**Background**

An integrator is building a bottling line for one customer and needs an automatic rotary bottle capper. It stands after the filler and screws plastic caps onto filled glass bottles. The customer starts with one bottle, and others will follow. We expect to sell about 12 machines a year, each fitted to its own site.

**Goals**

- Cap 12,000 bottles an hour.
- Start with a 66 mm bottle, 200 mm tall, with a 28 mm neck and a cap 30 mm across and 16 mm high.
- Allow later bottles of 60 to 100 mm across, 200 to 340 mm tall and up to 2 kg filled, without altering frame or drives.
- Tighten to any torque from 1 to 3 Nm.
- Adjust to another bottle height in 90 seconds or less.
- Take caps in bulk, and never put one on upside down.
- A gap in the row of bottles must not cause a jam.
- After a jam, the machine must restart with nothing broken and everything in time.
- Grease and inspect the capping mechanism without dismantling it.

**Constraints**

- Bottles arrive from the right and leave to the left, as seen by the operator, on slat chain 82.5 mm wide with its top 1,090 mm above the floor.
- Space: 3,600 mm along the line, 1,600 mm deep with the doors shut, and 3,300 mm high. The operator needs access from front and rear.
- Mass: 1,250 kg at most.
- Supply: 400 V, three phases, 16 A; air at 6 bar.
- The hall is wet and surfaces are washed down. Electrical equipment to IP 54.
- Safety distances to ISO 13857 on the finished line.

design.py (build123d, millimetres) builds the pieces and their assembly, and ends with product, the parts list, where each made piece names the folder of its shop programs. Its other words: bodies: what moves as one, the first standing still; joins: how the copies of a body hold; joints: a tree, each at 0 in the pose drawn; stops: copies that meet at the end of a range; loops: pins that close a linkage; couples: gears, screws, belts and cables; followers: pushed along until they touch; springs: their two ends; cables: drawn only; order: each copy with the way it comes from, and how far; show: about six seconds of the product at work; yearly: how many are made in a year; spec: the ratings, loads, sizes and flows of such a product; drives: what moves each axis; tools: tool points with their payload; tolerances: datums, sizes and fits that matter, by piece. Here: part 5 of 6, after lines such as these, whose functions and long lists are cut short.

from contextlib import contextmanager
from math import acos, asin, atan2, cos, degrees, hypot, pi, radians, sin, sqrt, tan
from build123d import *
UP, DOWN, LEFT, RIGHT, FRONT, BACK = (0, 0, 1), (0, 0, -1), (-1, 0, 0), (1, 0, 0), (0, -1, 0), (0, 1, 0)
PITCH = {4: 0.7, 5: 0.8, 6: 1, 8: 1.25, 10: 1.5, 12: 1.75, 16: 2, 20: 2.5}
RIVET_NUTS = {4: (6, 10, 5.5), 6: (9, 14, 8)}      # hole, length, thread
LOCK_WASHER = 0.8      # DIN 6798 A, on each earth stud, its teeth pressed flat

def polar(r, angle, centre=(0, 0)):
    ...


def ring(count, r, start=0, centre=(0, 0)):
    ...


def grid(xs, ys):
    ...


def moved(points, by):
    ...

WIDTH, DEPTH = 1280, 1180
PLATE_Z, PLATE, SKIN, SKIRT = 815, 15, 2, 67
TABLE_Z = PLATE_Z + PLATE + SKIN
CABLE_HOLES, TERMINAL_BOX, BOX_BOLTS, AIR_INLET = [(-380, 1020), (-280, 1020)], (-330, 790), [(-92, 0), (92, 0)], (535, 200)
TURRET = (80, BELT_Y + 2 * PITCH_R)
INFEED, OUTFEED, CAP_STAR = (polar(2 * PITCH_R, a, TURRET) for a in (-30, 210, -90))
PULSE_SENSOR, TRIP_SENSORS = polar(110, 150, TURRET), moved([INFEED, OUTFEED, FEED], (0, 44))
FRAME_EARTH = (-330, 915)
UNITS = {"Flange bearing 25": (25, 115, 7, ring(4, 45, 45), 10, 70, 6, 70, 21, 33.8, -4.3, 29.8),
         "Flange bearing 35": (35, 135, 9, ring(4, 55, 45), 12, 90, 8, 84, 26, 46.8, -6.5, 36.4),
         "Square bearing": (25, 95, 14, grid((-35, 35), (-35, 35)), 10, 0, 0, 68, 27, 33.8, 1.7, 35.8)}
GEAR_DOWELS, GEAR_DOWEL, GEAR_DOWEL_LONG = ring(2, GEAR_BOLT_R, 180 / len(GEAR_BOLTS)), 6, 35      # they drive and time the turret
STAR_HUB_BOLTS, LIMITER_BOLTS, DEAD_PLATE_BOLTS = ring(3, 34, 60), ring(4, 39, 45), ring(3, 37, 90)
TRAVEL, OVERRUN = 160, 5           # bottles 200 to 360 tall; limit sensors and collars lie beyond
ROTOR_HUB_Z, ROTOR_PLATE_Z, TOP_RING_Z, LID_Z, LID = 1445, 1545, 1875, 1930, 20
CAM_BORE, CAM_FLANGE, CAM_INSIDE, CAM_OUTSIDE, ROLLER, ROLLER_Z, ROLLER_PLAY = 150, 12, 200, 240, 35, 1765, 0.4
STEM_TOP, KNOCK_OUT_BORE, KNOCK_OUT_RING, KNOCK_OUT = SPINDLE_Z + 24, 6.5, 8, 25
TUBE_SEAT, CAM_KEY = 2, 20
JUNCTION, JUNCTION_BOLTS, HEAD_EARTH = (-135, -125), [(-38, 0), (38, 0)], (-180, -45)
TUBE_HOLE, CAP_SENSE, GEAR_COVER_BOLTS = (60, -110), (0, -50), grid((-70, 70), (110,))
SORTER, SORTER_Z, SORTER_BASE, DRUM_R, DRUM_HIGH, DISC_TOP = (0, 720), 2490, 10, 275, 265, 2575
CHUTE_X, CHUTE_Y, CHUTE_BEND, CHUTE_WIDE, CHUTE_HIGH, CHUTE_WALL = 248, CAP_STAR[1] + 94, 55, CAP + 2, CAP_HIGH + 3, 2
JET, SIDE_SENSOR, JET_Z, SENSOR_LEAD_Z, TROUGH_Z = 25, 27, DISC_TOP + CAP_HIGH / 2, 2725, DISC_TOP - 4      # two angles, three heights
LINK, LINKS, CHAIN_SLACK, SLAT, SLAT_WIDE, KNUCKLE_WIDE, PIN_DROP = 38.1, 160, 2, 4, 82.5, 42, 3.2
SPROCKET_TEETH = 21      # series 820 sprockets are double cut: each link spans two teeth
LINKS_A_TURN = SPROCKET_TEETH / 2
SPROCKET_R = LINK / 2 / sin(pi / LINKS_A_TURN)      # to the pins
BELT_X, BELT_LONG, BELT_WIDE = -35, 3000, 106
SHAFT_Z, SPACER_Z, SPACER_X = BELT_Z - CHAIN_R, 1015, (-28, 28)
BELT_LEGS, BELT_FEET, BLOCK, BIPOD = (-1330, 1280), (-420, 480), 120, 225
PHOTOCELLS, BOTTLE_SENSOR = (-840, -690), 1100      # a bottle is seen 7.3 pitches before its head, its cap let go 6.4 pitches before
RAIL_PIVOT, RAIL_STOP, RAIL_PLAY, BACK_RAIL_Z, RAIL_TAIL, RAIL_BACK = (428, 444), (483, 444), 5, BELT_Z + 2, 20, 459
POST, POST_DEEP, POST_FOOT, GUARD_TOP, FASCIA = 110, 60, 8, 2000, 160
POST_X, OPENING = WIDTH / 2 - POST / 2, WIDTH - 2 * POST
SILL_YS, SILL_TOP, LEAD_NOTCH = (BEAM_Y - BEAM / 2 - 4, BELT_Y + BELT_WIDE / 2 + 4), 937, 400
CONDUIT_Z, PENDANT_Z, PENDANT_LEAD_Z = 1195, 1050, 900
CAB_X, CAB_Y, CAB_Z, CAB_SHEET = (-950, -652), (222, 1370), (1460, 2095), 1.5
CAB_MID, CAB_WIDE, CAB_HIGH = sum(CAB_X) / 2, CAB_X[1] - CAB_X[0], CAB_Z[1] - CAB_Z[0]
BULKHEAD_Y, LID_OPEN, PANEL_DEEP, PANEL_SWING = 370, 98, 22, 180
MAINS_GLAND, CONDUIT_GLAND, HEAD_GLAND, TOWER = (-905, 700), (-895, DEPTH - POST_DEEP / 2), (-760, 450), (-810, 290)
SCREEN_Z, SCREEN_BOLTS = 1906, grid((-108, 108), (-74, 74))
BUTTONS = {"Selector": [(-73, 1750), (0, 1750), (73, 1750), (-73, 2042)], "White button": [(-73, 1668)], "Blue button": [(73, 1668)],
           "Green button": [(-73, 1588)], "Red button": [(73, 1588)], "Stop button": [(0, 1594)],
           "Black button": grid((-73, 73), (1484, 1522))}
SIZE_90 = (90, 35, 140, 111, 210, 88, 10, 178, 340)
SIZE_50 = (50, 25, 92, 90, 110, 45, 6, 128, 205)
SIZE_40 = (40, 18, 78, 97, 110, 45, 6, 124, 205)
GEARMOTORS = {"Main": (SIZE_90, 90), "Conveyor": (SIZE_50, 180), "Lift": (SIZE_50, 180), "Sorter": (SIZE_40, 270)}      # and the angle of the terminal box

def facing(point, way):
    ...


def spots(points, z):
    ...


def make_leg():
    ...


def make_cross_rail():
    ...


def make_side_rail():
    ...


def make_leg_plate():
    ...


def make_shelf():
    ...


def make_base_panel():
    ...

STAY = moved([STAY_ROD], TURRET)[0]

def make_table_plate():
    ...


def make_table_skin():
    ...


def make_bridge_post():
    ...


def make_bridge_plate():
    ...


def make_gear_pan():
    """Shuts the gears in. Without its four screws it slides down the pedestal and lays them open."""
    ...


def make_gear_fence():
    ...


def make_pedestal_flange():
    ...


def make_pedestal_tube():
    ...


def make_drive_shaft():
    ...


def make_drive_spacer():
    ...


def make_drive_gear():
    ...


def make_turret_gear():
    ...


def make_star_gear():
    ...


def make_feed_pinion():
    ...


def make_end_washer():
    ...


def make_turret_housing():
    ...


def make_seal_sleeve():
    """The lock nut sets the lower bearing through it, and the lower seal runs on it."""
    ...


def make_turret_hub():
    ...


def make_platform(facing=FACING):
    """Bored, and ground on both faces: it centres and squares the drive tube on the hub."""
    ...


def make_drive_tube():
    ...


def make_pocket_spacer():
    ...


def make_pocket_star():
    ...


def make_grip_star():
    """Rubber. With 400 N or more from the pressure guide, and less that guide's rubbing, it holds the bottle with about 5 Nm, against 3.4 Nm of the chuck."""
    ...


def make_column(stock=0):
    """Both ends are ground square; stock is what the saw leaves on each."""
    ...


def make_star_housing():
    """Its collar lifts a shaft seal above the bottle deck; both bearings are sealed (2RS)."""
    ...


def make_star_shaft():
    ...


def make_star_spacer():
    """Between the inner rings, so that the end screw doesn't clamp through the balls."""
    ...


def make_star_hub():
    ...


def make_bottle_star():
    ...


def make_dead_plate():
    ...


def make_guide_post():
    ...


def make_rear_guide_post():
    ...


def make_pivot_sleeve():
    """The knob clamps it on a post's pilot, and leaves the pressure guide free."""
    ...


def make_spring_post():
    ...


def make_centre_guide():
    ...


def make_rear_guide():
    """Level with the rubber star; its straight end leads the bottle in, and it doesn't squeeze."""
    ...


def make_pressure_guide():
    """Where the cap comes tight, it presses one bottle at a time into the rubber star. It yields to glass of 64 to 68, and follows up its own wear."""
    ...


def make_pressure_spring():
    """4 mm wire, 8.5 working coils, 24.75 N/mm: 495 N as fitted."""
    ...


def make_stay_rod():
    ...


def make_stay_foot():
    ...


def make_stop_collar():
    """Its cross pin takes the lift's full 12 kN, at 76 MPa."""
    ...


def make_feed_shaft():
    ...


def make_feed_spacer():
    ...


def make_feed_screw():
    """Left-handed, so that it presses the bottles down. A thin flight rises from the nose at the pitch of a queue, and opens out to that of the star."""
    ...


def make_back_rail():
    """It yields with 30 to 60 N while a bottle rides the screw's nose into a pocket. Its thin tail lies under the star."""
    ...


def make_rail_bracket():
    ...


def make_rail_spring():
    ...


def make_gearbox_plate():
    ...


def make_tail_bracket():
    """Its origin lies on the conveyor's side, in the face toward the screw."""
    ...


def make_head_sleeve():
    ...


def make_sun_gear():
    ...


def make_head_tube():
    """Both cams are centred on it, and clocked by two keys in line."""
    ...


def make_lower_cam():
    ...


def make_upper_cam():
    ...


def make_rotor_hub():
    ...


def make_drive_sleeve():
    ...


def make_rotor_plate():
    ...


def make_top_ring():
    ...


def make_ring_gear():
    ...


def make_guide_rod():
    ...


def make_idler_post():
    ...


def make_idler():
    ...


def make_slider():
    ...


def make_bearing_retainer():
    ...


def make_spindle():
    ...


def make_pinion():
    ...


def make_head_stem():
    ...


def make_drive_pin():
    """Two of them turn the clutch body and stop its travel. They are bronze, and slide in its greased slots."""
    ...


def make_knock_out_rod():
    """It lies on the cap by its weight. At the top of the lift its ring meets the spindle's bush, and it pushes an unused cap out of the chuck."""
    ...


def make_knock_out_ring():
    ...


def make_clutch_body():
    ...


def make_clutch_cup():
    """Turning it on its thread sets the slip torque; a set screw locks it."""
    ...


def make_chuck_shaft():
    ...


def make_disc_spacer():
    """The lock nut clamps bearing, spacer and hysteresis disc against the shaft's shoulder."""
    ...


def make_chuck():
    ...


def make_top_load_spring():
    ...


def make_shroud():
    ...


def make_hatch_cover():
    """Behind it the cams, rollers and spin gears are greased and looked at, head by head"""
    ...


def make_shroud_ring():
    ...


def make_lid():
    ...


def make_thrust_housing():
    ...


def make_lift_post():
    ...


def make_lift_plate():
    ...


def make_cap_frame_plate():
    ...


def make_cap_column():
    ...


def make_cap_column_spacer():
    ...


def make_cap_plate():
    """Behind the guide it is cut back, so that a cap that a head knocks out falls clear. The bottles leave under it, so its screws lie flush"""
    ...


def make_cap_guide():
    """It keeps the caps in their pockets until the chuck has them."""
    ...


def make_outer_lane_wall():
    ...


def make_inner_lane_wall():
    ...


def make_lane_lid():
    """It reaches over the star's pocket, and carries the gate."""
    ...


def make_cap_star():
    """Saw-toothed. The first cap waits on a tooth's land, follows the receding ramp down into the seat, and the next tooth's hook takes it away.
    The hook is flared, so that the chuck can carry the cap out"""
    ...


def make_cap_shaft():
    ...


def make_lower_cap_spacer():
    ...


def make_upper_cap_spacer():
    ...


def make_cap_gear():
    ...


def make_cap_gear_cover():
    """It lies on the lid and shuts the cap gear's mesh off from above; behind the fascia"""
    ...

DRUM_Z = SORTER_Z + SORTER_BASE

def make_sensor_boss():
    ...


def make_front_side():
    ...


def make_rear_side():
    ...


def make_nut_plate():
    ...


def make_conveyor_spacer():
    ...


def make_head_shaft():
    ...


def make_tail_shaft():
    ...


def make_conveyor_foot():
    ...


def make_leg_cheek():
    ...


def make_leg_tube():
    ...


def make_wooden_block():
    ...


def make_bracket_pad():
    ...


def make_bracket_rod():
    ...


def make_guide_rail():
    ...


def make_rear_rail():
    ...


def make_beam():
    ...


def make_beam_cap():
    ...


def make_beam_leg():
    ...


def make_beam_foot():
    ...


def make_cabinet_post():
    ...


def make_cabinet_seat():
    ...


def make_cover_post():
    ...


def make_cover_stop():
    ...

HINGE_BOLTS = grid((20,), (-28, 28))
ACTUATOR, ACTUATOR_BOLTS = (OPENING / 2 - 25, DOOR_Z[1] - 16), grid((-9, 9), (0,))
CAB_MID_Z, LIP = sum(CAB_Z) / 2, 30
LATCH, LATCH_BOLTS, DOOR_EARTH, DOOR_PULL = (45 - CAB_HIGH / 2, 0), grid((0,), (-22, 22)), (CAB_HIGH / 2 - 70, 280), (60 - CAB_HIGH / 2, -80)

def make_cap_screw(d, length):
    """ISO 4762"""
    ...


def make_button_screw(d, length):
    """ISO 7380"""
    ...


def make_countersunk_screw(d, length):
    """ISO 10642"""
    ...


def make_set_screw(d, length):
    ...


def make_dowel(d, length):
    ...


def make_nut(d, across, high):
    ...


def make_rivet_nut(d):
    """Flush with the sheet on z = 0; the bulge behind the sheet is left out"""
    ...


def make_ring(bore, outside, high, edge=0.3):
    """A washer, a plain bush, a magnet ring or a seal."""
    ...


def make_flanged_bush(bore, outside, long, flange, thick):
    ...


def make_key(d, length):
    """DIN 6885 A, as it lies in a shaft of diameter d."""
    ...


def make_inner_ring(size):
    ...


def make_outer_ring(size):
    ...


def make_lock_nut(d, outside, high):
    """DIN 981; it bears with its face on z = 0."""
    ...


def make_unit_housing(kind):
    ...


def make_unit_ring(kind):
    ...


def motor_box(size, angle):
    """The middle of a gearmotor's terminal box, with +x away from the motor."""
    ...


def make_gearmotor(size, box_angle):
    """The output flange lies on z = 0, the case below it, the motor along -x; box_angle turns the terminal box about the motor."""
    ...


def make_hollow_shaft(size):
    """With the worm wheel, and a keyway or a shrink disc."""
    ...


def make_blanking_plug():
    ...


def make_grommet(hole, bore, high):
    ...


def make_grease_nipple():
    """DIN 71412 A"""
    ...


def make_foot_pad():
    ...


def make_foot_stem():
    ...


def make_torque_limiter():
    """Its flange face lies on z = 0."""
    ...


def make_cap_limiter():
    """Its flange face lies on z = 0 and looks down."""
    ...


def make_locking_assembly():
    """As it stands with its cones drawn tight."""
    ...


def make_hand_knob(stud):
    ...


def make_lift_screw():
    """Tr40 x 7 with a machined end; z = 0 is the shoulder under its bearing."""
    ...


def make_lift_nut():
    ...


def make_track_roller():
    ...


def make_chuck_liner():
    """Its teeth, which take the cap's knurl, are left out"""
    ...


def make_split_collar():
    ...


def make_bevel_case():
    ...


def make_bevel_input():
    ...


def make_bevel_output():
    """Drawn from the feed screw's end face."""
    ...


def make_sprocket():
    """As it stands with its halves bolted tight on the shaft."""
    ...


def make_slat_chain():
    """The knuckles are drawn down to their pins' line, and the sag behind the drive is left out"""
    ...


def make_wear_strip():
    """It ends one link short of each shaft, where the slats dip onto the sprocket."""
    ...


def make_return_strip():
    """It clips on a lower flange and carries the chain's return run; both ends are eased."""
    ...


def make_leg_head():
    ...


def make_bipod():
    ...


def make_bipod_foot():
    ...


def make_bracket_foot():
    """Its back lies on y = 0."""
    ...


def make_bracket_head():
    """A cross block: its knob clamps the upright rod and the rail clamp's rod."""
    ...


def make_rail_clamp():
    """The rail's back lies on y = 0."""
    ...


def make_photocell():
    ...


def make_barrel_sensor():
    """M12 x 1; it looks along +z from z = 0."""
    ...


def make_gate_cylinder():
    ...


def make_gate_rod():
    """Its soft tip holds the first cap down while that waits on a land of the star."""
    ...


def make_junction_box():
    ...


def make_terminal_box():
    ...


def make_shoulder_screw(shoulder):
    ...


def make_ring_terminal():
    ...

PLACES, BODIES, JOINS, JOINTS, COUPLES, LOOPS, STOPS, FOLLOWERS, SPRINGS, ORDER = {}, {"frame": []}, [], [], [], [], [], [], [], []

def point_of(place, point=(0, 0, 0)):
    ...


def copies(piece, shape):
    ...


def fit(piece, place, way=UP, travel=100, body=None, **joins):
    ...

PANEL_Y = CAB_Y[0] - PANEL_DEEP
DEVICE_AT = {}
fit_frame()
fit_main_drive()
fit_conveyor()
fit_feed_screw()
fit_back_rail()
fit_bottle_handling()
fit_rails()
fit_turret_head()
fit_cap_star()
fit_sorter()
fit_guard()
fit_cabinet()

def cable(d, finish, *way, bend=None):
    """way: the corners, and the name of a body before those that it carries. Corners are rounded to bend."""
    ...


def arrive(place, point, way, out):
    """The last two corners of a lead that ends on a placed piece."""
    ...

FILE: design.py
def at_motor(name, out, way=RIGHT):
    size, angle = GEARMOTORS[name]
    return arrive(PLACES[f"{name} gearmotor"][0] * motor_box(size, angle), (0.18 * size[7] * way[0], 0.3 * size[7] * way[1], 0), way, out)


def at_device(name, side, along=0, out=40):
    place, half = DEVICE_AT[name]
    return arrive(place, (along, side * half, 0), (0, side, 0), out)


EARTH = "#4caf2a plastic"


def at_stud(k, out=32):
    return arrive(PLACES["Ring terminal"][k], (22, 0, 3.5), RIGHT, out)


BUTTON_CHAIN = sorted((p for name, places in BUTTONS.items() if name != "Stop button" for p in places), key=lambda p: (p[0], p[1] * (1 if p[0] < 0 else -1)))


def behind(x, z):
    """The last two corners of a lead that ends on a button's contact block."""
    return (CAB_MID + x, PANEL_Y + 85, z), (CAB_MID + x, PANEL_Y + CAB_SHEET + 44, z)


def wire_cabinet():
    (left, right), (low, high) = CAB_X, CAB_Z
    plug = facing((-1030, 1380, 36), (-1, -0.6, 0))
    fit("Mains plug", plug)
    coil = [(*polar(200 - 2.5 * k, 330 + 45 * k, (-800, 1330)), 7 + 1.2 * k) for k in range(20)]
    cable(12, "white rubber", *arrive(plug, (0, 0, 0), DOWN, 90)[::-1], *coil[::-1], (-640, 1050, 10), (-720, 720, 400), (-860, 700, 846), (*MAINS_GLAND, 1100),
          (*MAINS_GLAND, low - 40), (*MAINS_GLAND, low + 70), *at_device("Isolator-1", -1, out=48), bend=160)
    for a, b, side, ends in (("Isolator-1", "Breakers-1", 1, (0, 30)), ("Breakers-1", "Power supply-1", -1, (0, 0)), ("Breakers-1", "Contactor-1", -1, (-35, 0)),
                             ("Power supply-1", "Safety relay-1", 1, (10, 0)), ("Safety relay-1", "Terminals-1", -1, (0, 80)), ("Safety relay-1", "Contactor-1", 1, (0, -30)),
                             ("Main inverter-1", "Small inverter-1", 1, (0, 15)), ("Small inverter-1", "Small inverter-2", 1, (-15, 15)), ("Small inverter-2", "Small inverter-3", 1, (-15, 0))):
        cable(5, "black rubber", *at_device(a, side, ends[0])[::-1], *at_device(b, side, ends[1]))
    for a, b, ends in (("Contactor-1", "Main inverter-1", (20, 30)), ("Power supply-1", "PLC-1", (-10, -50)), ("Terminals-1", "PLC-1", (85, -20)), ("Terminals-1", "Main inverter-1", (50, -30)),
                       ("Terminals-1", "Small inverter-1", (20, 0)), ("Terminals-1", "Small inverter-2", (-10, 0)), ("Terminals-1", "Small inverter-3", (-40, 0))):
        cable(7, "black rubber", *at_device(a, 1, ends[0])[::-1], *at_device(b, -1, ends[1]))
    cable(4, "black rubber", *at_device("Terminals-1", 1, -90)[::-1], (CAB_MID, 1300, CAB_MID_Z), (CAB_MID, CAB_Y[1] + 0.5, CAB_MID_Z))
    cable(4, EARTH, *at_device("Terminals-1", -1, 30)[::-1], (-800, 800, 1500), *at_stud(2))
    cable(4, EARTH, *at_device("Terminals-1", 1, -60)[::-1], (-880, 975, 1740), (-900, 700, 1990), "cabinet door", (-1005, 680, 2040), *at_stud(3))
    inside, outside = ((CAB_MID, BULKHEAD_Y + s * 58, CAB_MID_Z) for s in (1, -1))
    hole = lambda x, z: (Vector(*inside) + Vector(x, 0, z), Vector(*outside) + Vector(x, 0, z))
    cable(5, "black rubber", *at_device("PLC-1", -1, 60)[::-1], *hole(20, 20), (*TOWER, high - 90), (*TOWER, high - 12))
    cable(6, "black rubber", *at_device("PLC-1", -1, 40, 50)[::-1], *hole(-20, 20), (left + 35, 300, 1840), "panel", (CAB_MID - 60, PANEL_Y + 90, SCREEN_Z), (CAB_MID - 60, PANEL_Y + 40, SCREEN_Z))
    cable(5, "black rubber", *at_device("Safety relay-1", 1, 5, 90)[::-1], *hole(20, -20), (left + 35, 300, 1650), "panel", *behind(*BUTTONS["Stop button"][0]))
    cable(6, "black rubber", *at_device("PLC-1", -1, 20, 60)[::-1], *hole(-20, -20), (left + 35, 300, 1620), "panel", *behind(*BUTTON_CHAIN[0]))


def wire_base():
    (x, y), lying = TERMINAL_BOX, TABLE_Z + 12
    conduit = [(*CONDUIT_GLAND, CAB_Z[0] + 12), (*CONDUIT_GLAND, CONDUIT_Z), (-390, CONDUIT_GLAND[1], CONDUIT_Z), (*CABLE_HOLES[0], 990), (*CABLE_HOLES[0], 590), (x - 50, y, 590), (x - 50, y, PLATE_Z - 95)]
    cable(32, "white plastic", *conduit, bend=112)
    cable(14, "black rubber", *at_device("Terminals-1", -1, -70, 50)[::-1], (*CONDUIT_GLAND, CAB_Z[0] + 70), (*CONDUIT_GLAND, CAB_Z[0] - 40), *conduit[1:], bend=112)
    side = lambda dy: ((x + 95, y + dy, 770), (x + 145, y + dy, 770))
    cable(14, "black rubber", *side(43), (x + 145, 1030, 480), *at_motor("Main", 85))
    cable(5, "black rubber", *side(-19), (x + 145, PULSE_SENSOR[1], 620), *arrive(PLACES["Proximity sensor"][0], (0, 0, -90), DOWN, 50))
    cable(5, "black rubber", *side(-43), (x + 145, 500, 200), (430, 450, 196), (AIR_INLET[0], 330, 230), (AIR_INLET[0], AIR_INLET[1] + 19, 230))
    for place in PLACES["Trip sensor"][:len(TRIP_SENSORS)]:
        cable(5, "black rubber", *side(19), (x + 145, 740, 584), *arrive(place, (0, 0, -90), DOWN, 50))
    cable(4, EARTH, (x + 54, y + 75, 770), (x + 54, FRAME_EARTH[1], 770), *at_stud(0))
    ways = iter(ring(9, 16, 0, CABLE_HOLES[1]))

    def rise(spot=None):
        u, v = spot or next(ways)
        return (u, y + 75, 770), (u, v, 770), (u, v, TABLE_Z + 45)

    notch = lambda s, dy: [(s * (WIDTH / 2 + dx), LEAD_NOTCH + dy, SILL_TOP - 10) for dx in (-70, 40)]
    cable(10, "black rubber", *rise(CABLE_HOLES[1]), (-520, 480, 890), *notch(-1, -8), (-800, 450, 900), (-1400, 450, 900), (-1480, 680, 900), *at_motor("Conveyor", 80), bend=40)
    for place, dy in zip(PLACES["Photocell"], (3, 10)):
        cable(5, "black rubber", *rise(), (-520, 500, 920), *notch(-1, dy), (place.position.X, 450, 945), *arrive(place, (0, -27, 40), DOWN, 60)[1:], bend=15)
    tail = arrive(PLACES["Bottle sensor"][0], (0, 0, -90), DOWN, 30)
    cable(5, "black rubber", *rise(), (-150, 1075, lying), (560, 1075, lying), (560, 500, lying), *notch(1, 0), (760, 432, SILL_TOP - 10), (BOTTLE_SENSOR, 432, SILL_TOP - 10), (BOTTLE_SENSOR, tail[0][1], 1100), *tail, bend=20)
    cable(5, "black rubber", *rise(), (-560, 1108, 880), (-560, 1108, 1780), (-490, 1108, 1823), (-490, 1155, 1823), (-42, 1155, 1823))
    cable(5, "black rubber", (42, 1155, 1823), (490, 1155, 1823), (490, 1095, 1823), (560, 1085, 1870), (615, 1085, 1870), (615, 95, 1870), (560, 95, 1870), (490, 85, 1823), (490, 25, 1823), (42, 25, 1823))
    lower, upper = PLACES["Proximity sensor"][1:]
    cable(5, "black rubber", *rise(), (STAY[0], STAY[1] + 39, 880), arrive(lower, (0, 0, -90), DOWN, 50)[1])
    cable(5, "black rubber", *rise(), (STAY[0], STAY[1] + 85, 880), (STAY[0], STAY[1] + 85, 2252 + OVERRUN), *arrive(upper, (0, 0, -90), DOWN, 50))
    cable(5, "black rubber", *rise(), (-610, 900, lying), (-610, 170, lying), (-POST_X, 110, PENDANT_LEAD_Z), (-POST_X, POST_DEEP / 2, PENDANT_LEAD_Z), (-POST_X, POST_DEEP / 2, PENDANT_Z),
          (8 - WIDTH / 2, POST_DEEP / 2, PENDANT_Z), bend=20)
    coupling = facing((760, 260, 14), (0.3, 1, 0))
    fit("Air coupling", coupling)
    cable(22, "black rubber", *arrive(coupling, (0, 0, 0), DOWN, 150)[::-1], (590, -300, 12), (340, -300, 12), (160, -80, 30), (105, -25, 300), (150, -25, 480), (150, -25, 735),
          (260, 135, 735), (330, 135, 270), (AIR_INLET[0] - 19, AIR_INLET[1], 270), bend=200)
    u, v = next(ways)
    cable(8, "red plastic", (AIR_INLET[0], AIR_INLET[1] + 19, 270), (AIR_INLET[0], 330, 270), (470, 520, 215), (470, 1050, 215), (u, 1050, 215), (u, v, 500), (u, v, 2120), (-240, 780, 2200), "head", (-190, 560, 1990), (-85, 560, 1990), bend=120)


def wire_head():
    x, y = moved([JUNCTION], TURRET)[0]
    front = lambda dx, z: ("head", (x + dx, y - 30, z), (x + dx, y - 90, z))
    conduit = [*arrive(PLACES["Head gland"][0], (60, 0, 52), RIGHT, 150)[::-1], (-330, 490, 2085), "head", (x - 150, y - 10, 2050), (x - 30, y - 10, 2050)]
    cable(28, "black plastic", *conduit, bend=400)
    cable(8, "black rubber", *at_device("Terminals-1", 1, -75, 70)[::-1], (-870, 1030, 1760), (-870, 600, 2010), (*HEAD_GLAND, CAB_Z[1] - 65), (*HEAD_GLAND, CAB_Z[1] + 52),
          (HEAD_GLAND[0] + 52, HEAD_GLAND[1], CAB_Z[1] + 52), *conduit[1:], bend=400)
    cable(9, "black rubber", "head", (x, y, LID_Z + LID + 170), (x, y, 2275), *at_motor("Lift", 55))
    cable(5, "black rubber", "head", (x + 14, y, LID_Z + LID + 170), (x + 14, y, 2262), *[(u + 14, v, w) for u, v, w in at_motor("Lift", 42)])
    trip = arrive(PLACES["Trip sensor"][-1], (0, 0, -90), DOWN, 25)
    cable(4, "black rubber", *front(15, 2020), (x + 15, trip[0][1], 2020), (trip[0][0] - 50, *trip[0][1:]), *trip, bend=14)
    cable(9, "white rubber", *front(15, 1985), (190, 385, 2020), (175, 365, 2195), (-20, 365, 2255), *at_motor("Sorter", 130, FRONT), bend=110)
    by_mast = lambda k: ("head", (x + 22, y + 30, 1970 + 9 * k), (x + 22, 815 + 9 * k, 1970 + 9 * k), (36, 815 + 9 * k, 2060), (36, 815 + 9 * k, SORTER_Z - 12))
    under = [(36, 785, SORTER_Z - 12), (110, 760, SORTER_Z - 12), (110, 540, SORTER_Z - 12)]
    cable(4, EARTH, "head", (x - 30, y, 1995), (x - 70, y, 1995), *at_stud(1, 25))
    chute, drum, lane = PLACES["Cap sensor"]
    outside = polar(DRUM_R + 28, SIDE_SENSOR, SORTER)
    cable(4, "black rubber", *by_mast(1), *under[:2], (*outside, SORTER_Z - 12), (*outside, SENSOR_LEAD_Z), (*point_of(lane)[:2], SENSOR_LEAD_Z), point_of(lane, (0, 0, -90)), bend=13)
    cable(4, "black rubber", *by_mast(1), *under, (drum.position.X, 335, SORTER_Z - 12), *arrive(drum, (0, 0, -90), DOWN, 45))
    cable(4, "black rubber", *front(0, 2000), (x + 30, 330, 2000), (CHUTE_X, 320, 2000), *arrive(chute, (0, 0, -90), DOWN, 44))
    right, left = (place.position for place in PLACES["Air valve"])
    below = lambda p: ((p.X, p.Y, SORTER_Z - 45), (p.X, p.Y, SORTER_Z))
    regulator = PLACES["Sorter regulator"][0].position
    for k, valve in ((2, left), (3, right)):
        cable(4, "black rubber", *by_mast(k), *under, (valve.X - 12, valve.Y - 55, SORTER_Z - 40), (valve.X, valve.Y - 50, DRUM_Z + 110), (valve.X, valve.Y, DRUM_Z + 110), (valve.X, valve.Y, DRUM_Z + 80))
    cable(8, "red plastic", *by_mast(0), (-90, 790, SORTER_Z - 12), (-150, 580, SORTER_Z - 12), (regulator.X, regulator.Y, SORTER_Z - 60), (regulator.X, regulator.Y, DRUM_Z - 16))
    cable(8, "white plastic", "head", (regulator.X + 16, regulator.Y - 11, 2512), (-150, 440, 2520), (-110, 440, 2470), (left.X - 70, 450, 2470), *below(left))
    cable(8, "white plastic", "head", (regulator.X + 16, regulator.Y - 11, 2522), (-150, 430, 2530), (-110, 430, 2480), (left.X - 70, 440, 2470), *below(right))
    side_jet, return_jet = (arrive(place, (0, 0, 14), UP, 42) for place in PLACES["Air nozzle"])
    outlet = lambda p: ("head", (p.X, p.Y - 24, DRUM_Z + 40), (p.X, p.Y - 62, DRUM_Z + 40))
    cable(6, "white plastic", *outlet(right), (SORTER[0] + 350, right.Y - 62, DRUM_Z + 40), (SORTER[0] + 350, side_jet[0][1], JET_Z), *side_jet)
    cable(6, "white plastic", *outlet(left), (left.X, left.Y - 100, return_jet[0][2]), *return_jet)
    tube, gate = moved([TUBE_HOLE], CAP_STAR)[0], PLACES["Gate cylinder"][0]
    cable(8, "red plastic", *front(-15, 2045), (-160, 420, 2120), (-70, 420, 2290), (60, 420, 2345), (145, 400, 2260), (170, 170, 2020), (195, 75, 1860), (115, 70, 1715), (-77, 70, 1670),
          (-260, 70, 1735), (-320, 90, 1875), (-120, 150, 1870), (tube[0] - 4, tube[1], 1830), (tube[0] - 4, tube[1], 1500), (400, 280, 1440), *arrive(gate, (13, -5, 20), RIGHT, 110), bend=150)
    cable(4, "black rubber", *front(0, 1970), (-110, 300, 1970), (-110, 190, 1880), (tube[0] + 5, 190, 1850), (tube[0] + 5, tube[1], 1790), (tube[0] + 5, tube[1], 1520), (350, 310, 1420), *arrive(gate, (13, 5, 20), RIGHT, 50))


def wire_buttons():
    for a, b in zip(BUTTON_CHAIN, BUTTON_CHAIN[1:]):
        cable(4, "black rubber", "panel", *behind(a[0] + 6, a[1])[::-1], *behind(b[0] - 6, b[1]))


wire_cabinet()
wire_base()
wire_head()
wire_buttons()

# ---------------------------------------------------------------- what is bought
def male(d, pitch, start, end):
    return [{"male": True, "d": d, "pitch": pitch, "from": [0, 0, start], "to": [0, 0, end]}]


def female(d, points, z, depth, way=UP, pitch=None):
    return [{"male": False, "d": d, "pitch": pitch or PITCH[d], "from": list(p), "to": [c + depth * w for c, w in zip(p, way)]} for p in spots(points, z)]


def bought(name, finish="steel", grams=None, threads=None, material=None):
    words = {"bought": name, "finish": finish, "grams": grams, "threads": threads, "material": material}
    return {word: value for word, value in words.items() if value}


def unit(name, **parts):
    """The parts of one bought unit: finish, grams and threads of each."""
    return {part.replace("_", " "): bought(name, *words) for part, words in parts.items()}


def gearmotor(place, name, size, grams):
    return {f"{place} gearmotor": bought(name, BLUE, grams, female(size[6], ring(4, size[5], 45), 0, 14, DOWN)), f"{place} output": bought(name)}


def flange_bearing(kind, name, finish, grams):
    bore, *_, inner, _, top = UNITS[kind]
    name, thread = f"sealed flange bearing unit {name}", female(5, [(inner / 2, 0, top - 4)], 0, (inner - bore) / 2, LEFT)
    return {f"{kind} housing": bought(name, finish, grams), f"{kind} ring": bought(name, "steel", threads=thread)}


STAINLESS, BLACK, BLUE, GREY = "stainless steel", "black plastic", "#1238a0 paint", "light grey plastic"
LOCK_NUTS = {"KM22": (110, 145, 19, 2), "KM20": (100, 130, 18, 2), "KM6": (30, 45, 7, 1.5), "KM4": (20, 32, 6, 1), "KM2": (15, 25, 5, 1)}
STANDARDS = {"Screw": "ISO4762", "Button screw": "ISO7380", "Countersunk screw": "ISO10642", "Set screw": "ISO4026", "Dowel": "ISO2338", "Nut": "ISO4032", "Washer": "ISO7089"}
BOUGHT = {
    **{name: bought(f"{STANDARDS[kind]} {size}", STAINLESS) for name in PLACES for kind, _, size in [name.rpartition(" ")] if kind in STANDARDS},
    **{name: bought(f"parallel key DIN 6885 A {name[4:]}") for name in PLACES if name.startswith("Key ")},
    **{f"Bearing {size} {part}": bought(name) for part in ("outer", "inner") for size, name in (
        ("6205", "BEARING 6205"), ("6202", "BEARING 6202"), ("32022", "tapered roller bearing 32022 X"), ("61920", "deep groove ball bearing 61920-2RS"),
        ("3001", "double-row angular contact bearing 3001-2RS"), ("3004", "double-row angular contact bearing 3004-2RS"), ("3206", "double-row angular contact bearing 3206-2RS"))},
    **{f"Rivet nut M{d}": bought(f"rivet nut M{d}, thin head", STAINLESS, threads=female(d, [(0, 0)], -long, thread)) for d, (_, long, thread) in RIVET_NUTS.items()},
    **{f"Lock nut {size}": bought(f"lock nut DIN 981 {size}", threads=female(d, [(0, 0)], 0, high, pitch=pitch)) for size, (d, _, high, pitch) in LOCK_NUTS.items()},
    **gearmotor("Main", "worm gearbox size 90, 40:1, with shrink disc and brake motor 400 V 1.5 kW 1400 rpm", SIZE_90, 34000),
    **gearmotor("Conveyor", "worm gearbox size 50, 15:1, with motor 400 V 0.37 kW 1400 rpm", SIZE_50, 9500),
    **gearmotor("Lift", "worm gearbox size 50, 60:1, with motor 400 V 0.25 kW 1400 rpm and built-in encoder 24 V", SIZE_50, 8800),
    **gearmotor("Sorter", "worm gearbox size 40, 20:1, with motor 400 V 0.18 kW 1400 rpm", SIZE_40, 6600),
    **flange_bearing("Flange bearing 25", "UCFC205, stainless", STAINLESS, 850),
    **flange_bearing("Flange bearing 35", "UCFC207", "cast iron", 1400),
    **flange_bearing("Square bearing", "UCF205, thermoplastic housing", BLACK, 300),
    **unit("lead screw Tr40x7 with bronze flange nut", Lift_nut=("bronze", 950), Lift_screw=("steel", 3700, male(30, 1.5, 24, 33))),
    **unit("bevel gearbox size 70, 1:4.5 step-up", Bevel_gearbox=("aluminium", 1200, female(6, [(x, -35, z) for x, z in grid((-24, 24), (-24, 24))], 0, 12, BACK)),
           Bevel_input=("steel",), Bevel_output=("steel",)),
    **unit("levelling foot M20, pad 104", Foot_pad=(BLACK, 260), Foot_stem=(STAINLESS, 420, male(20, 2.5, 196, 44))),
    **unit("conveyor bipod for 60 mm tube, with levelling feet", Bipod=(BLACK, 1500, female(16, [(0, -BIPOD), (0, BIPOD)], 170, 36) + female(8, [(44, 1, 338)], 0, 13, BACK)),
           Bipod_foot=(BLACK, 180, male(16, 2, 195 - BLOCK, 20))),
    **unit("compact air cylinder 12 bore, 10 stroke, with rubber tip and 24 V valve", Gate_cylinder=("aluminium", 60), Gate_rod=(STAINLESS,)),
    **unit("guard door hinge 95 x 70, polyamide, opens 110", Door_hinge_fixed=(BLACK, 70), Door_hinge_moving=(BLACK, 50, female(6, [(u, 9, v) for u, v in HINGE_BOLTS], 0, 9, FRONT))),
    **unit("weld-on hinge 60, opens 98", Lid_hinge_fixed=(STAINLESS,), Lid_hinge_moving=(STAINLESS,)),
    **unit("weld-on torque hinge 60, 2 Nm", Panel_hinge_fixed=(STAINLESS,), Panel_hinge_moving=(STAINLESS,)),
    **unit("gas spring 8/18, 250 N", Strut_tube=("black paint", 150), Strut_rod=("chrome", 85)),
    **unit("quarter-turn cabinet latch with friction, for a key", Latch_case=(BLACK, 50, female(4, LATCH_BOLTS, CAB_SHEET, 10)), Latch_cam=(STAINLESS,)),
    **unit("signal tower 24 V 6 W, 70 mm", Tower_pole=(BLACK, 220, male(20, 1.5, -12, 0)), Green_lamp=("#12c04a plastic", 70), Amber_lamp=("#ffb400 plastic", 70), Red_lamp=("#f01818 plastic", 70)),
    **unit("touch panel 9 inch 24 V 6 W", Screen_case=("#7d8a9c plastic", 900, female(4, SCREEN_BOLTS, 0, 7)), Screen_glass=("#aab2bd plastic", 60)),
    "Foot nut": bought("ISO4032 M20", STAINLESS),
    "Turret seal": bought("shaft seal 120x170x13", "black rubber", material="rubber NBR"),
    "Lower turret seal": bought("shaft seal 130x170x12", "black rubber", material="rubber NBR"),
    "Star seal": bought("shaft seal 32x52x7", "black rubber", material="rubber NBR"),
    "Grease nipple": bought("grease nipple DIN 71412 A M8 x 1", STAINLESS, 5, male(8, 1, -6, 0)),
    "Column bush": bought("self-lubricating bronze bush 80x85x50", "bronze", material="phosphor bronze"),
    "Stay bush": bought("self-lubricating bronze bush 50x55x20", "bronze", material="phosphor bronze"),
    "Slider bush": bought("PTFE-lined dry bush 16x18x20", "bronze", material="phosphor bronze"),
    "Spindle bush": bought("self-lubricating flanged bronze bush 25x32x25", "bronze", material="phosphor bronze"),
    "Feed screw bush": bought("self-lubricating flanged bronze bush 20x24x20", "bronze", material="phosphor bronze"),
    "Blanking plug": bought("blanking plug 64", "black rubber", material="rubber EPDM"),
    "Conduit grommet": bought("grommet for a 40 hole", "white rubber", material="rubber EPDM"),
    "Table grommet": bought("grommet for a 50 hole", "black rubber", material="rubber EPDM"),
    "Door gasket": bought("clip-on edge gasket, foam rubber", "black rubber", 120, material="foam rubber EPDM"),
    "Panel gasket": bought("clip-on edge gasket, foam rubber", "black rubber", 70, material="foam rubber EPDM"),
    "Entry plate": bought("cable entry plate with four membranes", GREY, 90),
    "Ring terminal": bought("ring terminal M8 for 4 mm2", "tin", 3, material="copper"),
    "Lock washer M8": bought("serrated lock washer DIN 6798 A 8.4", STAINLESS, 0.6),
    "Lead grommet": bought("grommet for a 10 hole", "black rubber", material="rubber EPDM"),
    "Idler washer": bought("washer 6.4x16x1.6", STAINLESS),
    "Magnet ring": bought("ring magnet NdFeB 66x30x8, 20 poles, on its steel flux plate", "nickel", 160),
    "Hysteresis disc": bought("hysteresis disc FeCrCo 66x15x4", "steel", 100),
    "Chuck liner": bought("serrated chuck liner for 28 mm caps", "#c0281e plastic", material="TPU"),
    "Split collar": bought("clamping collar 32x56x15", STAINLESS, threads=female(6, [(22, 0.8, 7.5)], 0, 14, BACK)),
    "Track roller": bought("stud track roller KR35-PP, sealed", threads=male(16, 1.5, -32, -15)),
    "Torque limiter": bought("ball-detent torque limiter 50 Nm, one engaging position, with switch ring, 25 bore", "blackened steel", 2400, female(6, LIMITER_BOLTS, 0, 14, DOWN)),
    "Feed limiter": bought("ball-detent torque limiter 25 Nm, one engaging position, with switch ring, 25 bore", "blackened steel", 2400, female(6, LIMITER_BOLTS, 0, 14, DOWN)),
    "Cap limiter": bought("ball-detent torque limiter 8 Nm, one engaging position, with switch ring, 25 bore", STAINLESS, 1500, female(6, LIMITER_BOLTS, 0, 14)),
    "Locking assembly": bought("keyless locking assembly 35x60"),
    "Sprocket": bought(f"split sprocket for series 820 slat chain, {SPROCKET_TEETH} teeth double cut ({LINKS_A_TURN} links a turn), pitch diameter {2 * SPROCKET_R:.1f}", BLACK, 420),
    "Slat chain": bought(f"slat chain series 820, {SLAT_WIDE} wide, {LINK} pitch, {LINKS} links, acetal", GREY, 5200, material="acetal (POM)"),
    "Wear strip": bought("clip-on wear strip profile, UHMW-PE", "#1f9a72 plastic", material="HDPE"),
    "Return strip": bought("clip-on return strip profile, UHMW-PE", BLACK, material="HDPE"),
    "Leg head": bought("conveyor support head for 60 mm tube", BLACK, 520, female(8, [(44, 1, -80)], 0, 13, BACK)
                       + female(8, [(x, -BELT_WIDE / 2, 0) for x in SPACER_X], 0, 20, BACK) + female(8, [(x, BELT_WIDE / 2, 0) for x in SPACER_X], 0, 20, FRONT)),
    "Bracket foot": bought("rod clamp for 12 mm rod", BLACK, 45),
    "Bracket head": bought("cross clamp for two 12 mm rods, with knob", BLACK, 70),
    "Rail clamp": bought("guide rail clamp on a 12 mm rod", STAINLESS, 90),
    "Photocell": bought("diffuse photocell 24 V 1 W on its bracket", BLACK, 210),
    "Guide knob": bought("lobe knob M8 x 35", BLACK, 60, male(8, 1.25, -35, 0)),
    "Star knob": bought("lobe knob M8 x 16", BLACK, 55, male(8, 1.25, -16, 0)),
    **{name: bought("inductive sensor M12 x 1, 24 V, 4 mm on all metals", "nickel", 30, male(12, 1, 0, -80)) for name in ("Proximity sensor", "Trip sensor")},
    **{name: bought("optical sensor M12 x 1, 24 V", "nickel", 30, male(12, 1, 0, -80)) for name in ("Cap sensor", "Bottle sensor")},
    "Junction box": bought("junction box with terminals and an air tee", "aluminium", 480),
    "Terminal box": bought("terminal box 160 x 120 x 80 with cable glands", GREY, 700),
    "Eye bolt": bought("eye bolt DIN 580 M10", STAINLESS, threads=male(10, 1.5, -17, 0)),
    **unit("air regulator with gauge", Sorter_regulator=(BLACK, 170, male(12, 1.75, -16, 0)), Sorter_dial=("white plastic",)),
    **unit("air filter regulator with gauge and 24 V dump valve", Filter_regulator=(BLACK, 380, male(12, 1.75, -16, 0)), Filter_dial=("white plastic",)),
    "Air valve": bought("air jet valve 24 V 2 W", "brass", 210, male(12, 1.75, -10, 0)),
    "Air nozzle": bought("blow nozzle M8 with 6 mm push-in fitting", "brass", 15, male(8, 1.25, -10, 0)),
    "Air coupling": bought("quick air coupling", "brass", 110),
    "Door switch": bought("twin coded safety switch 24 V with magnetic catches", "#c0281e plastic", 120),
    "Door actuator": bought("coded magnet for a safety switch", "#c0281e plastic", 20, female(4, ACTUATOR_BOLTS, 0, 7)),
    "Door knob": bought("knob M6", BLACK, 12, female(6, [(0, 0)], 0, 12)),
    "Pendant": bought("jog pendant 24 V with coiled lead", "white plastic", 380, [{"male": True, "d": 12, "pitch": 1, "from": [8, 0, 0], "to": [0, 0, 0]}]),
    "Shoulder screw": bought("shoulder screw ISO 7379 10 x 10, M8", STAINLESS, threads=male(8, 1.25, -11, 0)),
    "Rail pin": bought("shoulder screw ISO 7379 10 x 20, M8", STAINLESS, threads=male(8, 1.25, -11, 0)),
    "DIN rail": bought("DIN rail EN 60715 35 x 7.5", "zinc steel"),
    "Isolator": bought("isolator 400 V 25 A", GREY, 300),
    "Breakers": bought("circuit breakers 400 V, 16 A and 6 A", GREY, 700),
    "Power supply": bought("power supply 400 V to 24 V 5 A", "aluminium", 700),
    "Safety relay": bought("two-channel safety relay 24 V", "#f2c200 plastic", 200),
    "Contactor": bought("contactor pair 400 V 9 A, coil 24 V", GREY, 750),
    "Terminals": bought("terminal strip with earth terminals", GREY, 450),
    "PLC": bought("PLC 24 V 12 W with input module, 40 inputs, 16 outputs", "dark grey plastic", 550),
    "Main inverter": bought("inverter 400 V 1.5 kW with safe torque off and brake output", BLACK, 1500),
    "Small inverter": bought("inverter 400 V 0.37 kW with safe torque off", BLACK, 900),
    "Filter fan": bought("filter fan 24 V 3 W", GREY, 260),
    "Outlet filter": bought("outlet filter 124", GREY, 90),
    "Cable gland": bought("cable gland M20", GREY, 14, male(20, 1.5, -12, 0)),
    "Conduit gland": bought("conduit gland M40, white", "white plastic", 50, male(40, 1.5, -12, 0)),
    "Head gland": bought("elbow conduit gland M40, black", BLACK, 50, male(40, 1.5, -12, 0)),
    "Gland nut M20": bought("gland nut M20", GREY, 4, female(20, [(0, 0)], 0, 6, pitch=1.5)),
    "Gland nut M40": bought("gland nut M40", GREY, 10, female(40, [(0, 0)], 0, 7, pitch=1.5)),
    "Legend holder": bought("legend holder for 22 mm button", GREY, 2),
    "Stop legend": bought("emergency stop legend disc 60", "#f2c200 plastic", 4),
    "Selector": bought("selector switch 22 mm", BLACK, 30, male(22, 1, -16, 0)),
    "Stop button": bought("emergency stop button 22 mm", "#d81e1e plastic", 45, male(22, 1, -16, 0)),
    **{f"{colour} button": bought(f"push button 22 mm, {colour.lower()}", f"{colour.lower()} plastic", 22, male(22, 1, -16, 0)) for colour in ("White", "Blue", "Green", "Red", "Black")},
    "Contact block": bought("contact block 24 V with fixing collar", "dark grey plastic", 30, female(22, [(0, 0)], 0, 16, DOWN, 1)),
    "Mains plug": bought("CEE plug 400 V 16 A, five poles", "#d81e1e plastic", 190),
}

# ---------------------------------------------------------------- what is made
MATERIALS = {
    ("mild steel S235", "grey paint"): ["Table plate", "Bridge plate"],
    ("stainless steel 304", "stainless steel"): ["Leg", "Cross rail", "Side rail", "Shelf", "Leg plate", "Base panel", "Table skin", "Guide post", "Rear guide post",
        "Bridge post", "Turret housing", "Star housing", "Star shaft", "Star spacer", "Seal sleeve", "Pivot sleeve", "Spring post", "Nut plate", "End washer", "Feed shaft", "Feed spacer", "Star hub", "Pedestal tube", "Pedestal flange",
        "Drive spacer", "Gear pan", "Gear fence", "Sensor boss", "Rear side", "Head shaft", "Tail shaft", "Conveyor spacer", "Front side", "Leg cheek", "Conveyor foot",
        "Leg tube", "Beam", "Beam cap", "Beam leg", "Beam foot", "Cabinet post", "Cabinet seat", "Gearbox plate", "Cover post", "Cover stop", "Tail bracket",
        "Dead plate", "Platform", "Pocket spacer", "Pocket star", "Bracket rod", "Bracket pad", "Guide rail", "Stay foot", "Stay rod", "Stop collar", "Rotor plate", "Idler post",
        "Drive sleeve", "Spindle", "Bearing retainer", "Clutch body", "Chuck shaft", "Disc spacer", "Knock-out rod", "Hatch cover", "Cap gear cover", "Lane lid", "Clutch cup", "Chuck", "Top load spring", "Pressure spring", "Rail spring", "Rail bracket", "Rear rail", "Shroud", "Shroud ring",
        "Cap frame plate", "Thrust housing", "Lift post", "Lift plate", "Upper cap spacer", "Lower cap spacer", "Cap shaft", "Cap star", "Cap column spacer",
        "Cap column", "Cap plate", "Cap guide", "Sorter base", "Drum", "Seam cover", "Mast", "Mast foot", "Hanger", "Chute stay", "Sensor bar", "Reject trough", "Return tube",
        "Trough hood", "Weld boss", "Sorter shaft", "Chute floor", "Chute cheek", "Chute roof", "Chute lug", "Chute foot", "Eye rod", "Screw cover", "Right post",
        "Post foot", "Post cap", "Pendant post", "Conduit post", "Left post", "Door fascia", "Side fascia", "Cabinet shell", "Bulkhead", "Strut boss", "Strut lug", "Cabinet filler", "Panel stop",
        "Cabinet door", "Operator panel", "Latch strike"],
    ("steel C45", "blackened steel"): ["Turret hub", "Turret gear", "Feed pinion", "Drive gear", "Drive shaft", "Head sleeve", "Sun gear", "Ring gear"],
    ("acetal (POM)", "white plastic"): ["Star gear", "Feed screw", "Cap gear", "Knock-out ring"],
    ("hardened shaft steel", "chrome"): ["Column", "Guide rod"],
    ("spruce", "spruce"): ["Wooden block"],
    ("steel C45", "chrome"): ["Drive tube"],
    ("HDPE", "dark grey plastic"): ["Bottle star"],
    ("HDPE", "#5a2424 plastic"): ["Centre guide", "Rear guide", "Pressure guide", "Back rail"],
    ("rubber NBR", "black rubber"): ["Grip star"],
    ("aluminium 6061-T6", "aluminium"): ["Rotor hub", "Head tube", "Top ring", "Backing plate", "Lid"],
    ("phosphor bronze", "bronze"): ["Idler", "Head stem", "Drive pin"],
    ("alloy steel 42CrMo4", "blackened steel"): ["Lower cam", "Upper cam"],
    ("PA6", "white plastic"): ["Pinion"],
    ("cast iron", "blackened steel"): ["Slider"],
    ("HDPE", "white plastic"): ["Sorter disc", "Sorter cone", "Door stop", "Channel lid", "Outer lane wall", "Inner lane wall", "Lane fence", "Lane divider"],
    ("PC", "clear"): ["Side pane", "Outfeed pane", "Pane sill", "Door rib", "Guard door"],
    ("galvanised steel DX51D", "zinc steel"): ["Chassis"],
}
MADE = {name: {"folder": name.lower().replace(" ", "_").replace("-", "_"), "material": material, "finish": finish} for (material, finish), names in MATERIALS.items() for name in names}
for name, threads in (("Spindle", male(20, 1.5, 0, 20)), ("Head stem", female(20, [(0, 0)], STEM_TOP, 26, DOWN, 1.5)), ("Clutch body", male(70, 1.5, 60, 68)),
                      ("Clutch cup", female(70, [(0, 0)], 71, 12, DOWN, 1.5)), ("Chuck shaft", male(12, 1.75, 10.5, 19)), ("Chuck", female(12, [(0, 0)], 10, 12))):
    MADE[name]["threads"] = threads

if __name__ == "__main__":
    assembly = Compound(children=[
        *copies("Table plate", make_table_plate()),  # Table plate
        *copies("Leg", make_leg()),  # Leg
        *copies("Cross rail", make_cross_rail()),  # Cross rail
        *copies("Side rail", make_side_rail()),  # Side rail
        *copies("Shelf", make_shelf()),  # Shelf
        *copies("Leg plate", make_leg_plate()),  # Leg plate
        *copies("Base panel", make_base_panel()),  # Base panel
        *copies("Foot pad", make_foot_pad()),  # Foot pad
        *copies("Foot stem", make_foot_stem()),  # Foot stem
        *copies("Foot nut", make_nut(20, 30, 18)),  # Foot nut
        *copies("Table skin", make_table_skin()),  # Table skin
        *copies("Table grommet", make_grommet(50, 42, 6)),  # Table grommet
        *copies("Guide post", make_guide_post()),  # Guide post
        *copies("Rear guide post", make_rear_guide_post()),  # Rear guide post
        *copies("Pivot sleeve", make_pivot_sleeve()),  # Pivot sleeve
        *copies("Spring post", make_spring_post()),  # Spring post
        *copies("Screw M10x35", make_cap_screw(10, 35)),  # Screw M10x35
        *copies("Bridge post", make_bridge_post()),  # Bridge post
        *copies("Washer M12", make_ring(13, 24, 2.5, 0)),  # Washer M12
        *copies("Screw M12x35", make_cap_screw(12, 35)),  # Screw M12x35
        *copies("Terminal box", make_terminal_box()),  # Terminal box
        *copies("Screw M6x16", make_cap_screw(6, 16)),  # Screw M6x16
        *copies("Ring terminal", make_ring_terminal()),  # Ring terminal
        *copies("Lock washer M8", make_ring(8.4, 14, LOCK_WASHER, 0)),  # Lock washer M8
        *copies("Screw M8x12", make_cap_screw(8, 12)),  # Screw M8x12
        *copies("Turret housing", make_turret_housing()),  # Turret housing
        *copies("Bearing 32022 outer", make_outer_ring("32022")),  # Bearing 32022 outer
        *copies("Bearing 32022 inner", make_inner_ring("32022")),  # Bearing 32022 inner
        *copies("Turret seal", make_ring(120, 170, 13)),  # Turret seal
        *copies("Turret hub", make_turret_hub()),  # Turret hub
        *copies("Lower turret seal", make_ring(130, 170, 12)),  # Lower turret seal
        *copies("Seal sleeve", make_seal_sleeve()),  # Seal sleeve
        *copies("Grease nipple", make_grease_nipple()),  # Grease nipple
        *copies("Lock nut KM22", make_lock_nut(*LOCK_NUTS["KM22"][:3])),  # Lock nut KM22
        *copies("Screw M10x30", make_cap_screw(10, 30)),  # Screw M10x30
        *copies("Turret gear", make_turret_gear()),  # Turret gear
        *copies("Screw M6x35", make_cap_screw(6, 35)),  # Screw M6x35

        *copies("Dowel 6x35", make_dowel(GEAR_DOWEL, GEAR_DOWEL_LONG)),  # Dowel 6x35
        *copies("Star housing", make_star_housing()),  # Star housing
        *copies("Bearing 6205 outer", make_outer_ring("6205")),  # Bearing 6205 outer
        *copies("Bearing 6205 inner", make_inner_ring("6205")),  # Bearing 6205 inner
        *copies("Star shaft", make_star_shaft()),  # Star shaft
        *copies("Star seal", make_ring(32, 52, 7)),  # Star seal
        *copies("Star spacer", make_star_spacer()),  # Star spacer
        *copies("Key 8x7x32", make_key(25, 32)),  # Key 8x7x32
        *copies("Screw M8x30", make_cap_screw(8, 30)),  # Screw M8x30
        *copies("Torque limiter", make_torque_limiter()),  # Torque limiter
        *copies("Star gear", make_star_gear()),  # Star gear
        *copies("Washer M6", make_ring(6.4, 12, 1.6, 0)),  # Washer M6
        *copies("End washer", make_end_washer()),  # End washer
        *copies("Screw M8x20", make_cap_screw(8, 20)),  # Screw M8x20
        *copies("Flange bearing 25 housing", make_unit_housing("Flange bearing 25")),  # Flange bearing 25 housing
        *copies("Flange bearing 25 ring", make_unit_ring("Flange bearing 25")),  # Flange bearing 25 ring
        *copies("Screw M6x20", make_cap_screw(6, 20)),  # Screw M6x20
        *copies("Feed shaft", make_feed_shaft()),  # Feed shaft
        *copies("Set screw M5x5", make_set_screw(5, 5)),  # Set screw M5x5
        *copies("Feed spacer", make_feed_spacer()),  # Feed spacer
        *copies("Feed limiter", make_torque_limiter()),  # Feed limiter
        *copies("Star hub", make_star_hub()),  # Star hub
        *copies("Feed pinion", make_feed_pinion()),  # Feed pinion
        *copies("Bridge plate", make_bridge_plate()),  # Bridge plate
        *copies("Pedestal tube", make_pedestal_tube()),  # Pedestal tube
        *copies("Pedestal flange", make_pedestal_flange()),  # Pedestal flange
        *copies("Screw M10x25", make_cap_screw(10, 25)),  # Screw M10x25
        *copies("Flange bearing 35 housing", make_unit_housing("Flange bearing 35")),  # Flange bearing 35 housing
        *copies("Flange bearing 35 ring", make_unit_ring("Flange bearing 35")),  # Flange bearing 35 ring
        *copies("Screw M12x25", make_cap_screw(12, 25)),  # Screw M12x25
        *copies("Screw M8x25", make_cap_screw(8, 25)),  # Screw M8x25
        *copies("Drive spacer", make_drive_spacer()),  # Drive spacer
        *copies("Locking assembly", make_locking_assembly()),  # Locking assembly
        *copies("Drive gear", make_drive_gear()),  # Drive gear
        *copies("Proximity sensor", make_barrel_sensor()),  # Proximity sensor
        *copies("Gear pan", make_gear_pan()),  # Gear pan
        *copies("Gear fence", make_gear_fence()),  # Gear fence
        *copies("Sensor boss", make_sensor_boss()),  # Sensor boss
        *copies("Trip sensor", make_barrel_sensor()),  # Trip sensor
        *copies("Screw M6x12", make_cap_screw(6, 12)),  # Screw M6x12
        *copies("Main gearmotor", make_gearmotor(*GEARMOTORS["Main"])),  # Main gearmotor
        *copies("Main output", make_hollow_shaft(SIZE_90)),  # Main output
        *copies("Drive shaft", make_drive_shaft()),  # Drive shaft
        *copies("Blanking plug", make_blanking_plug()),  # Blanking plug
        *copies("Column", make_column()),  # Column
        *copies("Screw M6x30", make_cap_screw(6, 30)),  # Screw M6x30
        *copies("Rear side", make_rear_side()),  # Rear side
        *copies("Rivet nut M6", make_rivet_nut(6)),  # Rivet nut M6
        *copies("Conveyor gearmotor", make_gearmotor(*GEARMOTORS["Conveyor"])),  # Conveyor gearmotor
        *copies("Conveyor output", make_hollow_shaft(SIZE_50)),  # Conveyor output
        *copies("Wear strip", make_wear_strip()),  # Wear strip
        *copies("Return strip", make_return_strip()),  # Return strip
        *copies("Square bearing housing", make_unit_housing("Square bearing")),  # Square bearing housing
        *copies("Square bearing ring", make_unit_ring("Square bearing")),  # Square bearing ring
        *copies("Nut plate", make_nut_plate()),  # Nut plate
        *copies("Screw M6x25", make_cap_screw(6, 25)),  # Screw M6x25
        *copies("Head shaft", make_head_shaft()),  # Head shaft
        *copies("Sprocket", make_sprocket()),  # Sprocket
        *copies("Tail shaft", make_tail_shaft()),  # Tail shaft
        *copies("Conveyor spacer", make_conveyor_spacer()),  # Conveyor spacer
        *copies("Front side", make_front_side()),  # Front side
        *copies("Leg cheek", make_leg_cheek()),  # Leg cheek
        *copies("Conveyor foot", make_conveyor_foot()),  # Conveyor foot
        *copies("Slat chain", make_slat_chain()),  # Slat chain
        *copies("Bipod", make_bipod()),  # Bipod
        *copies("Bipod foot", make_bipod_foot()),  # Bipod foot
        *copies("Leg tube", make_leg_tube()),  # Leg tube
        *copies("Leg head", make_leg_head()),  # Leg head
        *copies("Wooden block", make_wooden_block()),  # Wooden block
        *copies("Beam", make_beam()),  # Beam
        *copies("Beam cap", make_beam_cap()),  # Beam cap
        *copies("Beam leg", make_beam_leg()),  # Beam leg
        *copies("Beam foot", make_beam_foot()),  # Beam foot
        *copies("Cabinet post", make_cabinet_post()),  # Cabinet post
        *copies("Cabinet seat", make_cabinet_seat()),  # Cabinet seat
        *copies("Gearbox plate", make_gearbox_plate()),  # Gearbox plate
        *copies("Cover post", make_cover_post()),  # Cover post
        *copies("Cover stop", make_cover_stop()),  # Cover stop
        *copies("Bevel gearbox", make_bevel_case()),  # Bevel gearbox
        *copies("Bevel input", make_bevel_input()),  # Bevel input
        *copies("Bevel output", make_bevel_output()),  # Bevel output
        *copies("Feed screw", make_feed_screw()),  # Feed screw
        *copies("Dowel 5x40", make_dowel(5, 40)),  # Dowel 5x40
        *copies("Tail bracket", make_tail_bracket()),  # Tail bracket
        *copies("Feed screw bush", make_flanged_bush(20, 24, 18, 32, 2)),  # Feed screw bush
        *copies("Rail bracket", make_rail_bracket()),  # Rail bracket
        *copies("Back rail", make_back_rail()),  # Back rail
        *copies("Rail pin", make_shoulder_screw(RAIL_TAIL)),  # Rail pin
        *copies("Rail spring", make_rail_spring()),  # Rail spring
        *copies("Dead plate", make_dead_plate()),  # Dead plate
        *copies("Button screw M6x12", make_button_screw(6, 12)),  # Button screw M6x12
        *copies("Platform", make_platform()),  # Platform
        *copies("Drive tube", make_drive_tube()),  # Drive tube
        *copies("Column bush", make_ring(80.1, 85, 50)),  # Column bush
        *copies("Key 16x10x220", make_key(110, 220)),  # Key 16x10x220
        *copies("Screw M8x50", make_cap_screw(8, 50)),  # Screw M8x50
        *copies("Bottle star", make_bottle_star()),  # Bottle star
        *copies("Star knob", make_hand_knob(16)),  # Star knob
        *copies("Centre guide", make_centre_guide()),  # Centre guide
        *copies("Rear guide", make_rear_guide()),  # Rear guide
        *copies("Screw M10x20", make_cap_screw(10, 20)),  # Screw M10x20
        *copies("Pressure guide", make_pressure_guide()),  # Pressure guide
        *copies("Pressure spring", make_pressure_spring()),  # Pressure spring
        *copies("Guide knob", make_hand_knob(35)),  # Guide knob
        *copies("Pocket spacer", make_pocket_spacer()),  # Pocket spacer
        *copies("Pocket star", make_pocket_star()),  # Pocket star
        *copies("Grip star", make_grip_star()),  # Grip star
        *copies("Screw M8x120", make_cap_screw(8, 120)),  # Screw M8x120
        *copies("Bracket foot", make_bracket_foot()),  # Bracket foot
        *copies("Bracket rod", make_bracket_rod()),  # Bracket rod
        *copies("Bracket pad", make_bracket_pad()),  # Bracket pad
        *copies("Bracket head", make_bracket_head()),  # Bracket head
        *copies("Rail clamp", make_rail_clamp()),  # Rail clamp
        *copies("Guide rail", make_guide_rail()),  # Guide rail
        *copies("Rear rail", make_rear_rail()),  # Rear rail
        *copies("Bottle sensor", make_barrel_sensor()),  # Bottle sensor
        *copies("Photocell", make_photocell()),  # Photocell
        *copies("Stay foot", make_stay_foot()),  # Stay foot
        *copies("Stay rod", make_stay_rod()),  # Stay rod
        *copies("Stop collar", make_stop_collar()),  # Stop collar
        *copies("Dowel 10x100", make_dowel(10, 100)),  # Dowel 10x100
        *copies("Rotor hub", make_rotor_hub()),  # Rotor hub
        *copies("Rotor plate", make_rotor_plate()),  # Rotor plate
        *copies("Spindle bush", make_flanged_bush(25, 32, 21, 40, 4)),  # Spindle bush
        *copies("Guide rod", make_guide_rod()),  # Guide rod
        *copies("Idler post", make_idler_post()),  # Idler post
        *copies("Idler", make_idler()),  # Idler
        *copies("Bearing 3001 outer", make_outer_ring("3001")),  # Bearing 3001 outer
        *copies("Bearing 3001 inner", make_inner_ring("3001")),  # Bearing 3001 inner
        *copies("Idler washer", make_ring(6.4, 16, 1.6, 0)),  # Idler washer
        *copies("Bearing 61920 outer", make_outer_ring("61920")),  # Bearing 61920 outer
        *copies("Bearing 61920 inner", make_inner_ring("61920")),  # Bearing 61920 inner
        *copies("Head sleeve", make_head_sleeve()),  # Head sleeve
        *copies("Sun gear", make_sun_gear()),  # Sun gear
        *copies("Head tube", make_head_tube()),  # Head tube
        *copies("Key 8x7x20", make_key(CAM_BORE, CAM_KEY)),  # Key 8x7x20
        *copies("Lower cam", make_lower_cam()),  # Lower cam
        *copies("Lock nut KM20", make_lock_nut(*LOCK_NUTS["KM20"][:3])),  # Lock nut KM20
        *copies("Drive sleeve", make_drive_sleeve()),  # Drive sleeve
        *copies("Spindle", make_spindle()),  # Spindle
        *copies("Pinion", make_pinion()),  # Pinion
        *copies("Dowel 5x36", make_dowel(5, 36)),  # Dowel 5x36
        *copies("Bearing retainer", make_bearing_retainer()),  # Bearing retainer
        *copies("Bearing 3004 outer", make_outer_ring("3004")),  # Bearing 3004 outer
        *copies("Bearing 3004 inner", make_inner_ring("3004")),  # Bearing 3004 inner
        *copies("Lock nut KM4", make_lock_nut(*LOCK_NUTS["KM4"][:3])),  # Lock nut KM4
        *copies("Slider", make_slider()),  # Slider
        *copies("Slider bush", make_ring(16.02, 18, 20)),  # Slider bush
        *copies("Screw M5x12", make_cap_screw(5, 12)),  # Screw M5x12
        *copies("Track roller", make_track_roller()),  # Track roller
        *copies("Top ring", make_top_ring()),  # Top ring
        *copies("Ring gear", make_ring_gear()),  # Ring gear
        *copies("Clutch body", make_clutch_body()),  # Clutch body
        *copies("Bearing 6202 outer", make_outer_ring("6202")),  # Bearing 6202 outer
        *copies("Bearing 6202 inner", make_inner_ring("6202")),  # Bearing 6202 inner
        *copies("Magnet ring", make_ring(30, 66, 8)),  # Magnet ring
        *copies("Chuck shaft", make_chuck_shaft()),  # Chuck shaft
        *copies("Hysteresis disc", make_ring(15.05, 66, 4, 0)),  # Hysteresis disc
        *copies("Disc spacer", make_disc_spacer()),  # Disc spacer
        *copies("Lock nut KM2", make_lock_nut(*LOCK_NUTS["KM2"][:3])),  # Lock nut KM2
        *copies("Clutch cup", make_clutch_cup()),  # Clutch cup
        *copies("Set screw M4x5", make_set_screw(4, 5)),  # Set screw M4x5
        *copies("Chuck", make_chuck()),  # Chuck
        *copies("Chuck liner", make_chuck_liner()),  # Chuck liner
        *copies("Head stem", make_head_stem()),  # Head stem
        *copies("Drive pin", make_drive_pin()),  # Drive pin
        *copies("Knock-out ring", make_knock_out_ring()),  # Knock-out ring
        *copies("Knock-out rod", make_knock_out_rod()),  # Knock-out rod
        *copies("Dowel 3x32", make_dowel(3, 32)),  # Dowel 3x32
        *copies("Top load spring", make_top_load_spring()),  # Top load spring
        *copies("Split collar", make_split_collar()),  # Split collar
        *copies("Lift nut", make_lift_nut()),  # Lift nut
        *copies("Lift screw", make_lift_screw()),  # Lift screw
        *copies("Shroud", make_shroud()),  # Shroud
        *copies("Shroud ring", make_shroud_ring()),  # Shroud ring
        *copies("Cap frame plate", make_cap_frame_plate()),  # Cap frame plate
        *copies("Hatch cover", make_hatch_cover()),  # Hatch cover
        *copies("Dowel 5x28", make_dowel(5, 28)),  # Dowel 5x28
        *copies("Lid", make_lid()),  # Lid
        *copies("Stay bush", make_ring(50.1, 55, LID)),  # Stay bush
        *copies("Upper cam", make_upper_cam()),  # Upper cam
        *copies("Screw M8x35", make_cap_screw(8, 35)),  # Screw M8x35
        *copies("Bearing 3206 outer", make_outer_ring("3206")),  # Bearing 3206 outer
        *copies("Bearing 3206 inner", make_inner_ring("3206")),  # Bearing 3206 inner
        *copies("Lock nut KM6", make_lock_nut(*LOCK_NUTS["KM6"][:3])),  # Lock nut KM6
        *copies("Thrust housing", make_thrust_housing()),  # Thrust housing
        *copies("Junction box", make_junction_box()),  # Junction box
        *copies("Screw M8x16", make_cap_screw(8, 16)),  # Screw M8x16
        *copies("Lift post", make_lift_post()),  # Lift post
        *copies("Lift gearmotor", make_gearmotor(*GEARMOTORS["Lift"])),  # Lift gearmotor
        *copies("Lift output", make_hollow_shaft(SIZE_50)),  # Lift output
        *copies("Lift plate", make_lift_plate()),  # Lift plate
        *copies("Screw M8x110", make_cap_screw(8, 110)),  # Screw M8x110
        *copies("Upper cap spacer", make_upper_cap_spacer()),  # Upper cap spacer
        *copies("Cap gear", make_cap_gear()),  # Cap gear
        *copies("Cap limiter", make_cap_limiter()),  # Cap limiter
        *copies("Cap gear cover", make_cap_gear_cover()),  # Cap gear cover
        *copies("Lower cap spacer", make_lower_cap_spacer()),  # Lower cap spacer
        *copies("Cap shaft", make_cap_shaft()),  # Cap shaft
        *copies("Cap star", make_cap_star()),  # Cap star
        *copies("Cap column spacer", make_cap_column_spacer()),  # Cap column spacer
        *copies("Cap column", make_cap_column()),  # Cap column
        *copies("Screw M8x130", make_cap_screw(8, 130)),  # Screw M8x130
        *copies("Cap plate", make_cap_plate()),  # Cap plate
        *copies("Cap guide", make_cap_guide()),  # Cap guide
        *copies("Countersunk screw M8x25", make_countersunk_screw(8, 25)),  # Countersunk screw M8x25
        *copies("Outer lane wall", make_outer_lane_wall()),  # Outer lane wall
        *copies("Inner lane wall", make_inner_lane_wall()),  # Inner lane wall
        *copies("Lane lid", make_lane_lid()),  # Lane lid
        *copies("Screw M4x35", make_cap_screw(4, 35)),  # Screw M4x35
        *copies("Gate cylinder", make_gate_cylinder()),  # Gate cylinder
        *copies("Gate rod", make_gate_rod()),  # Gate rod
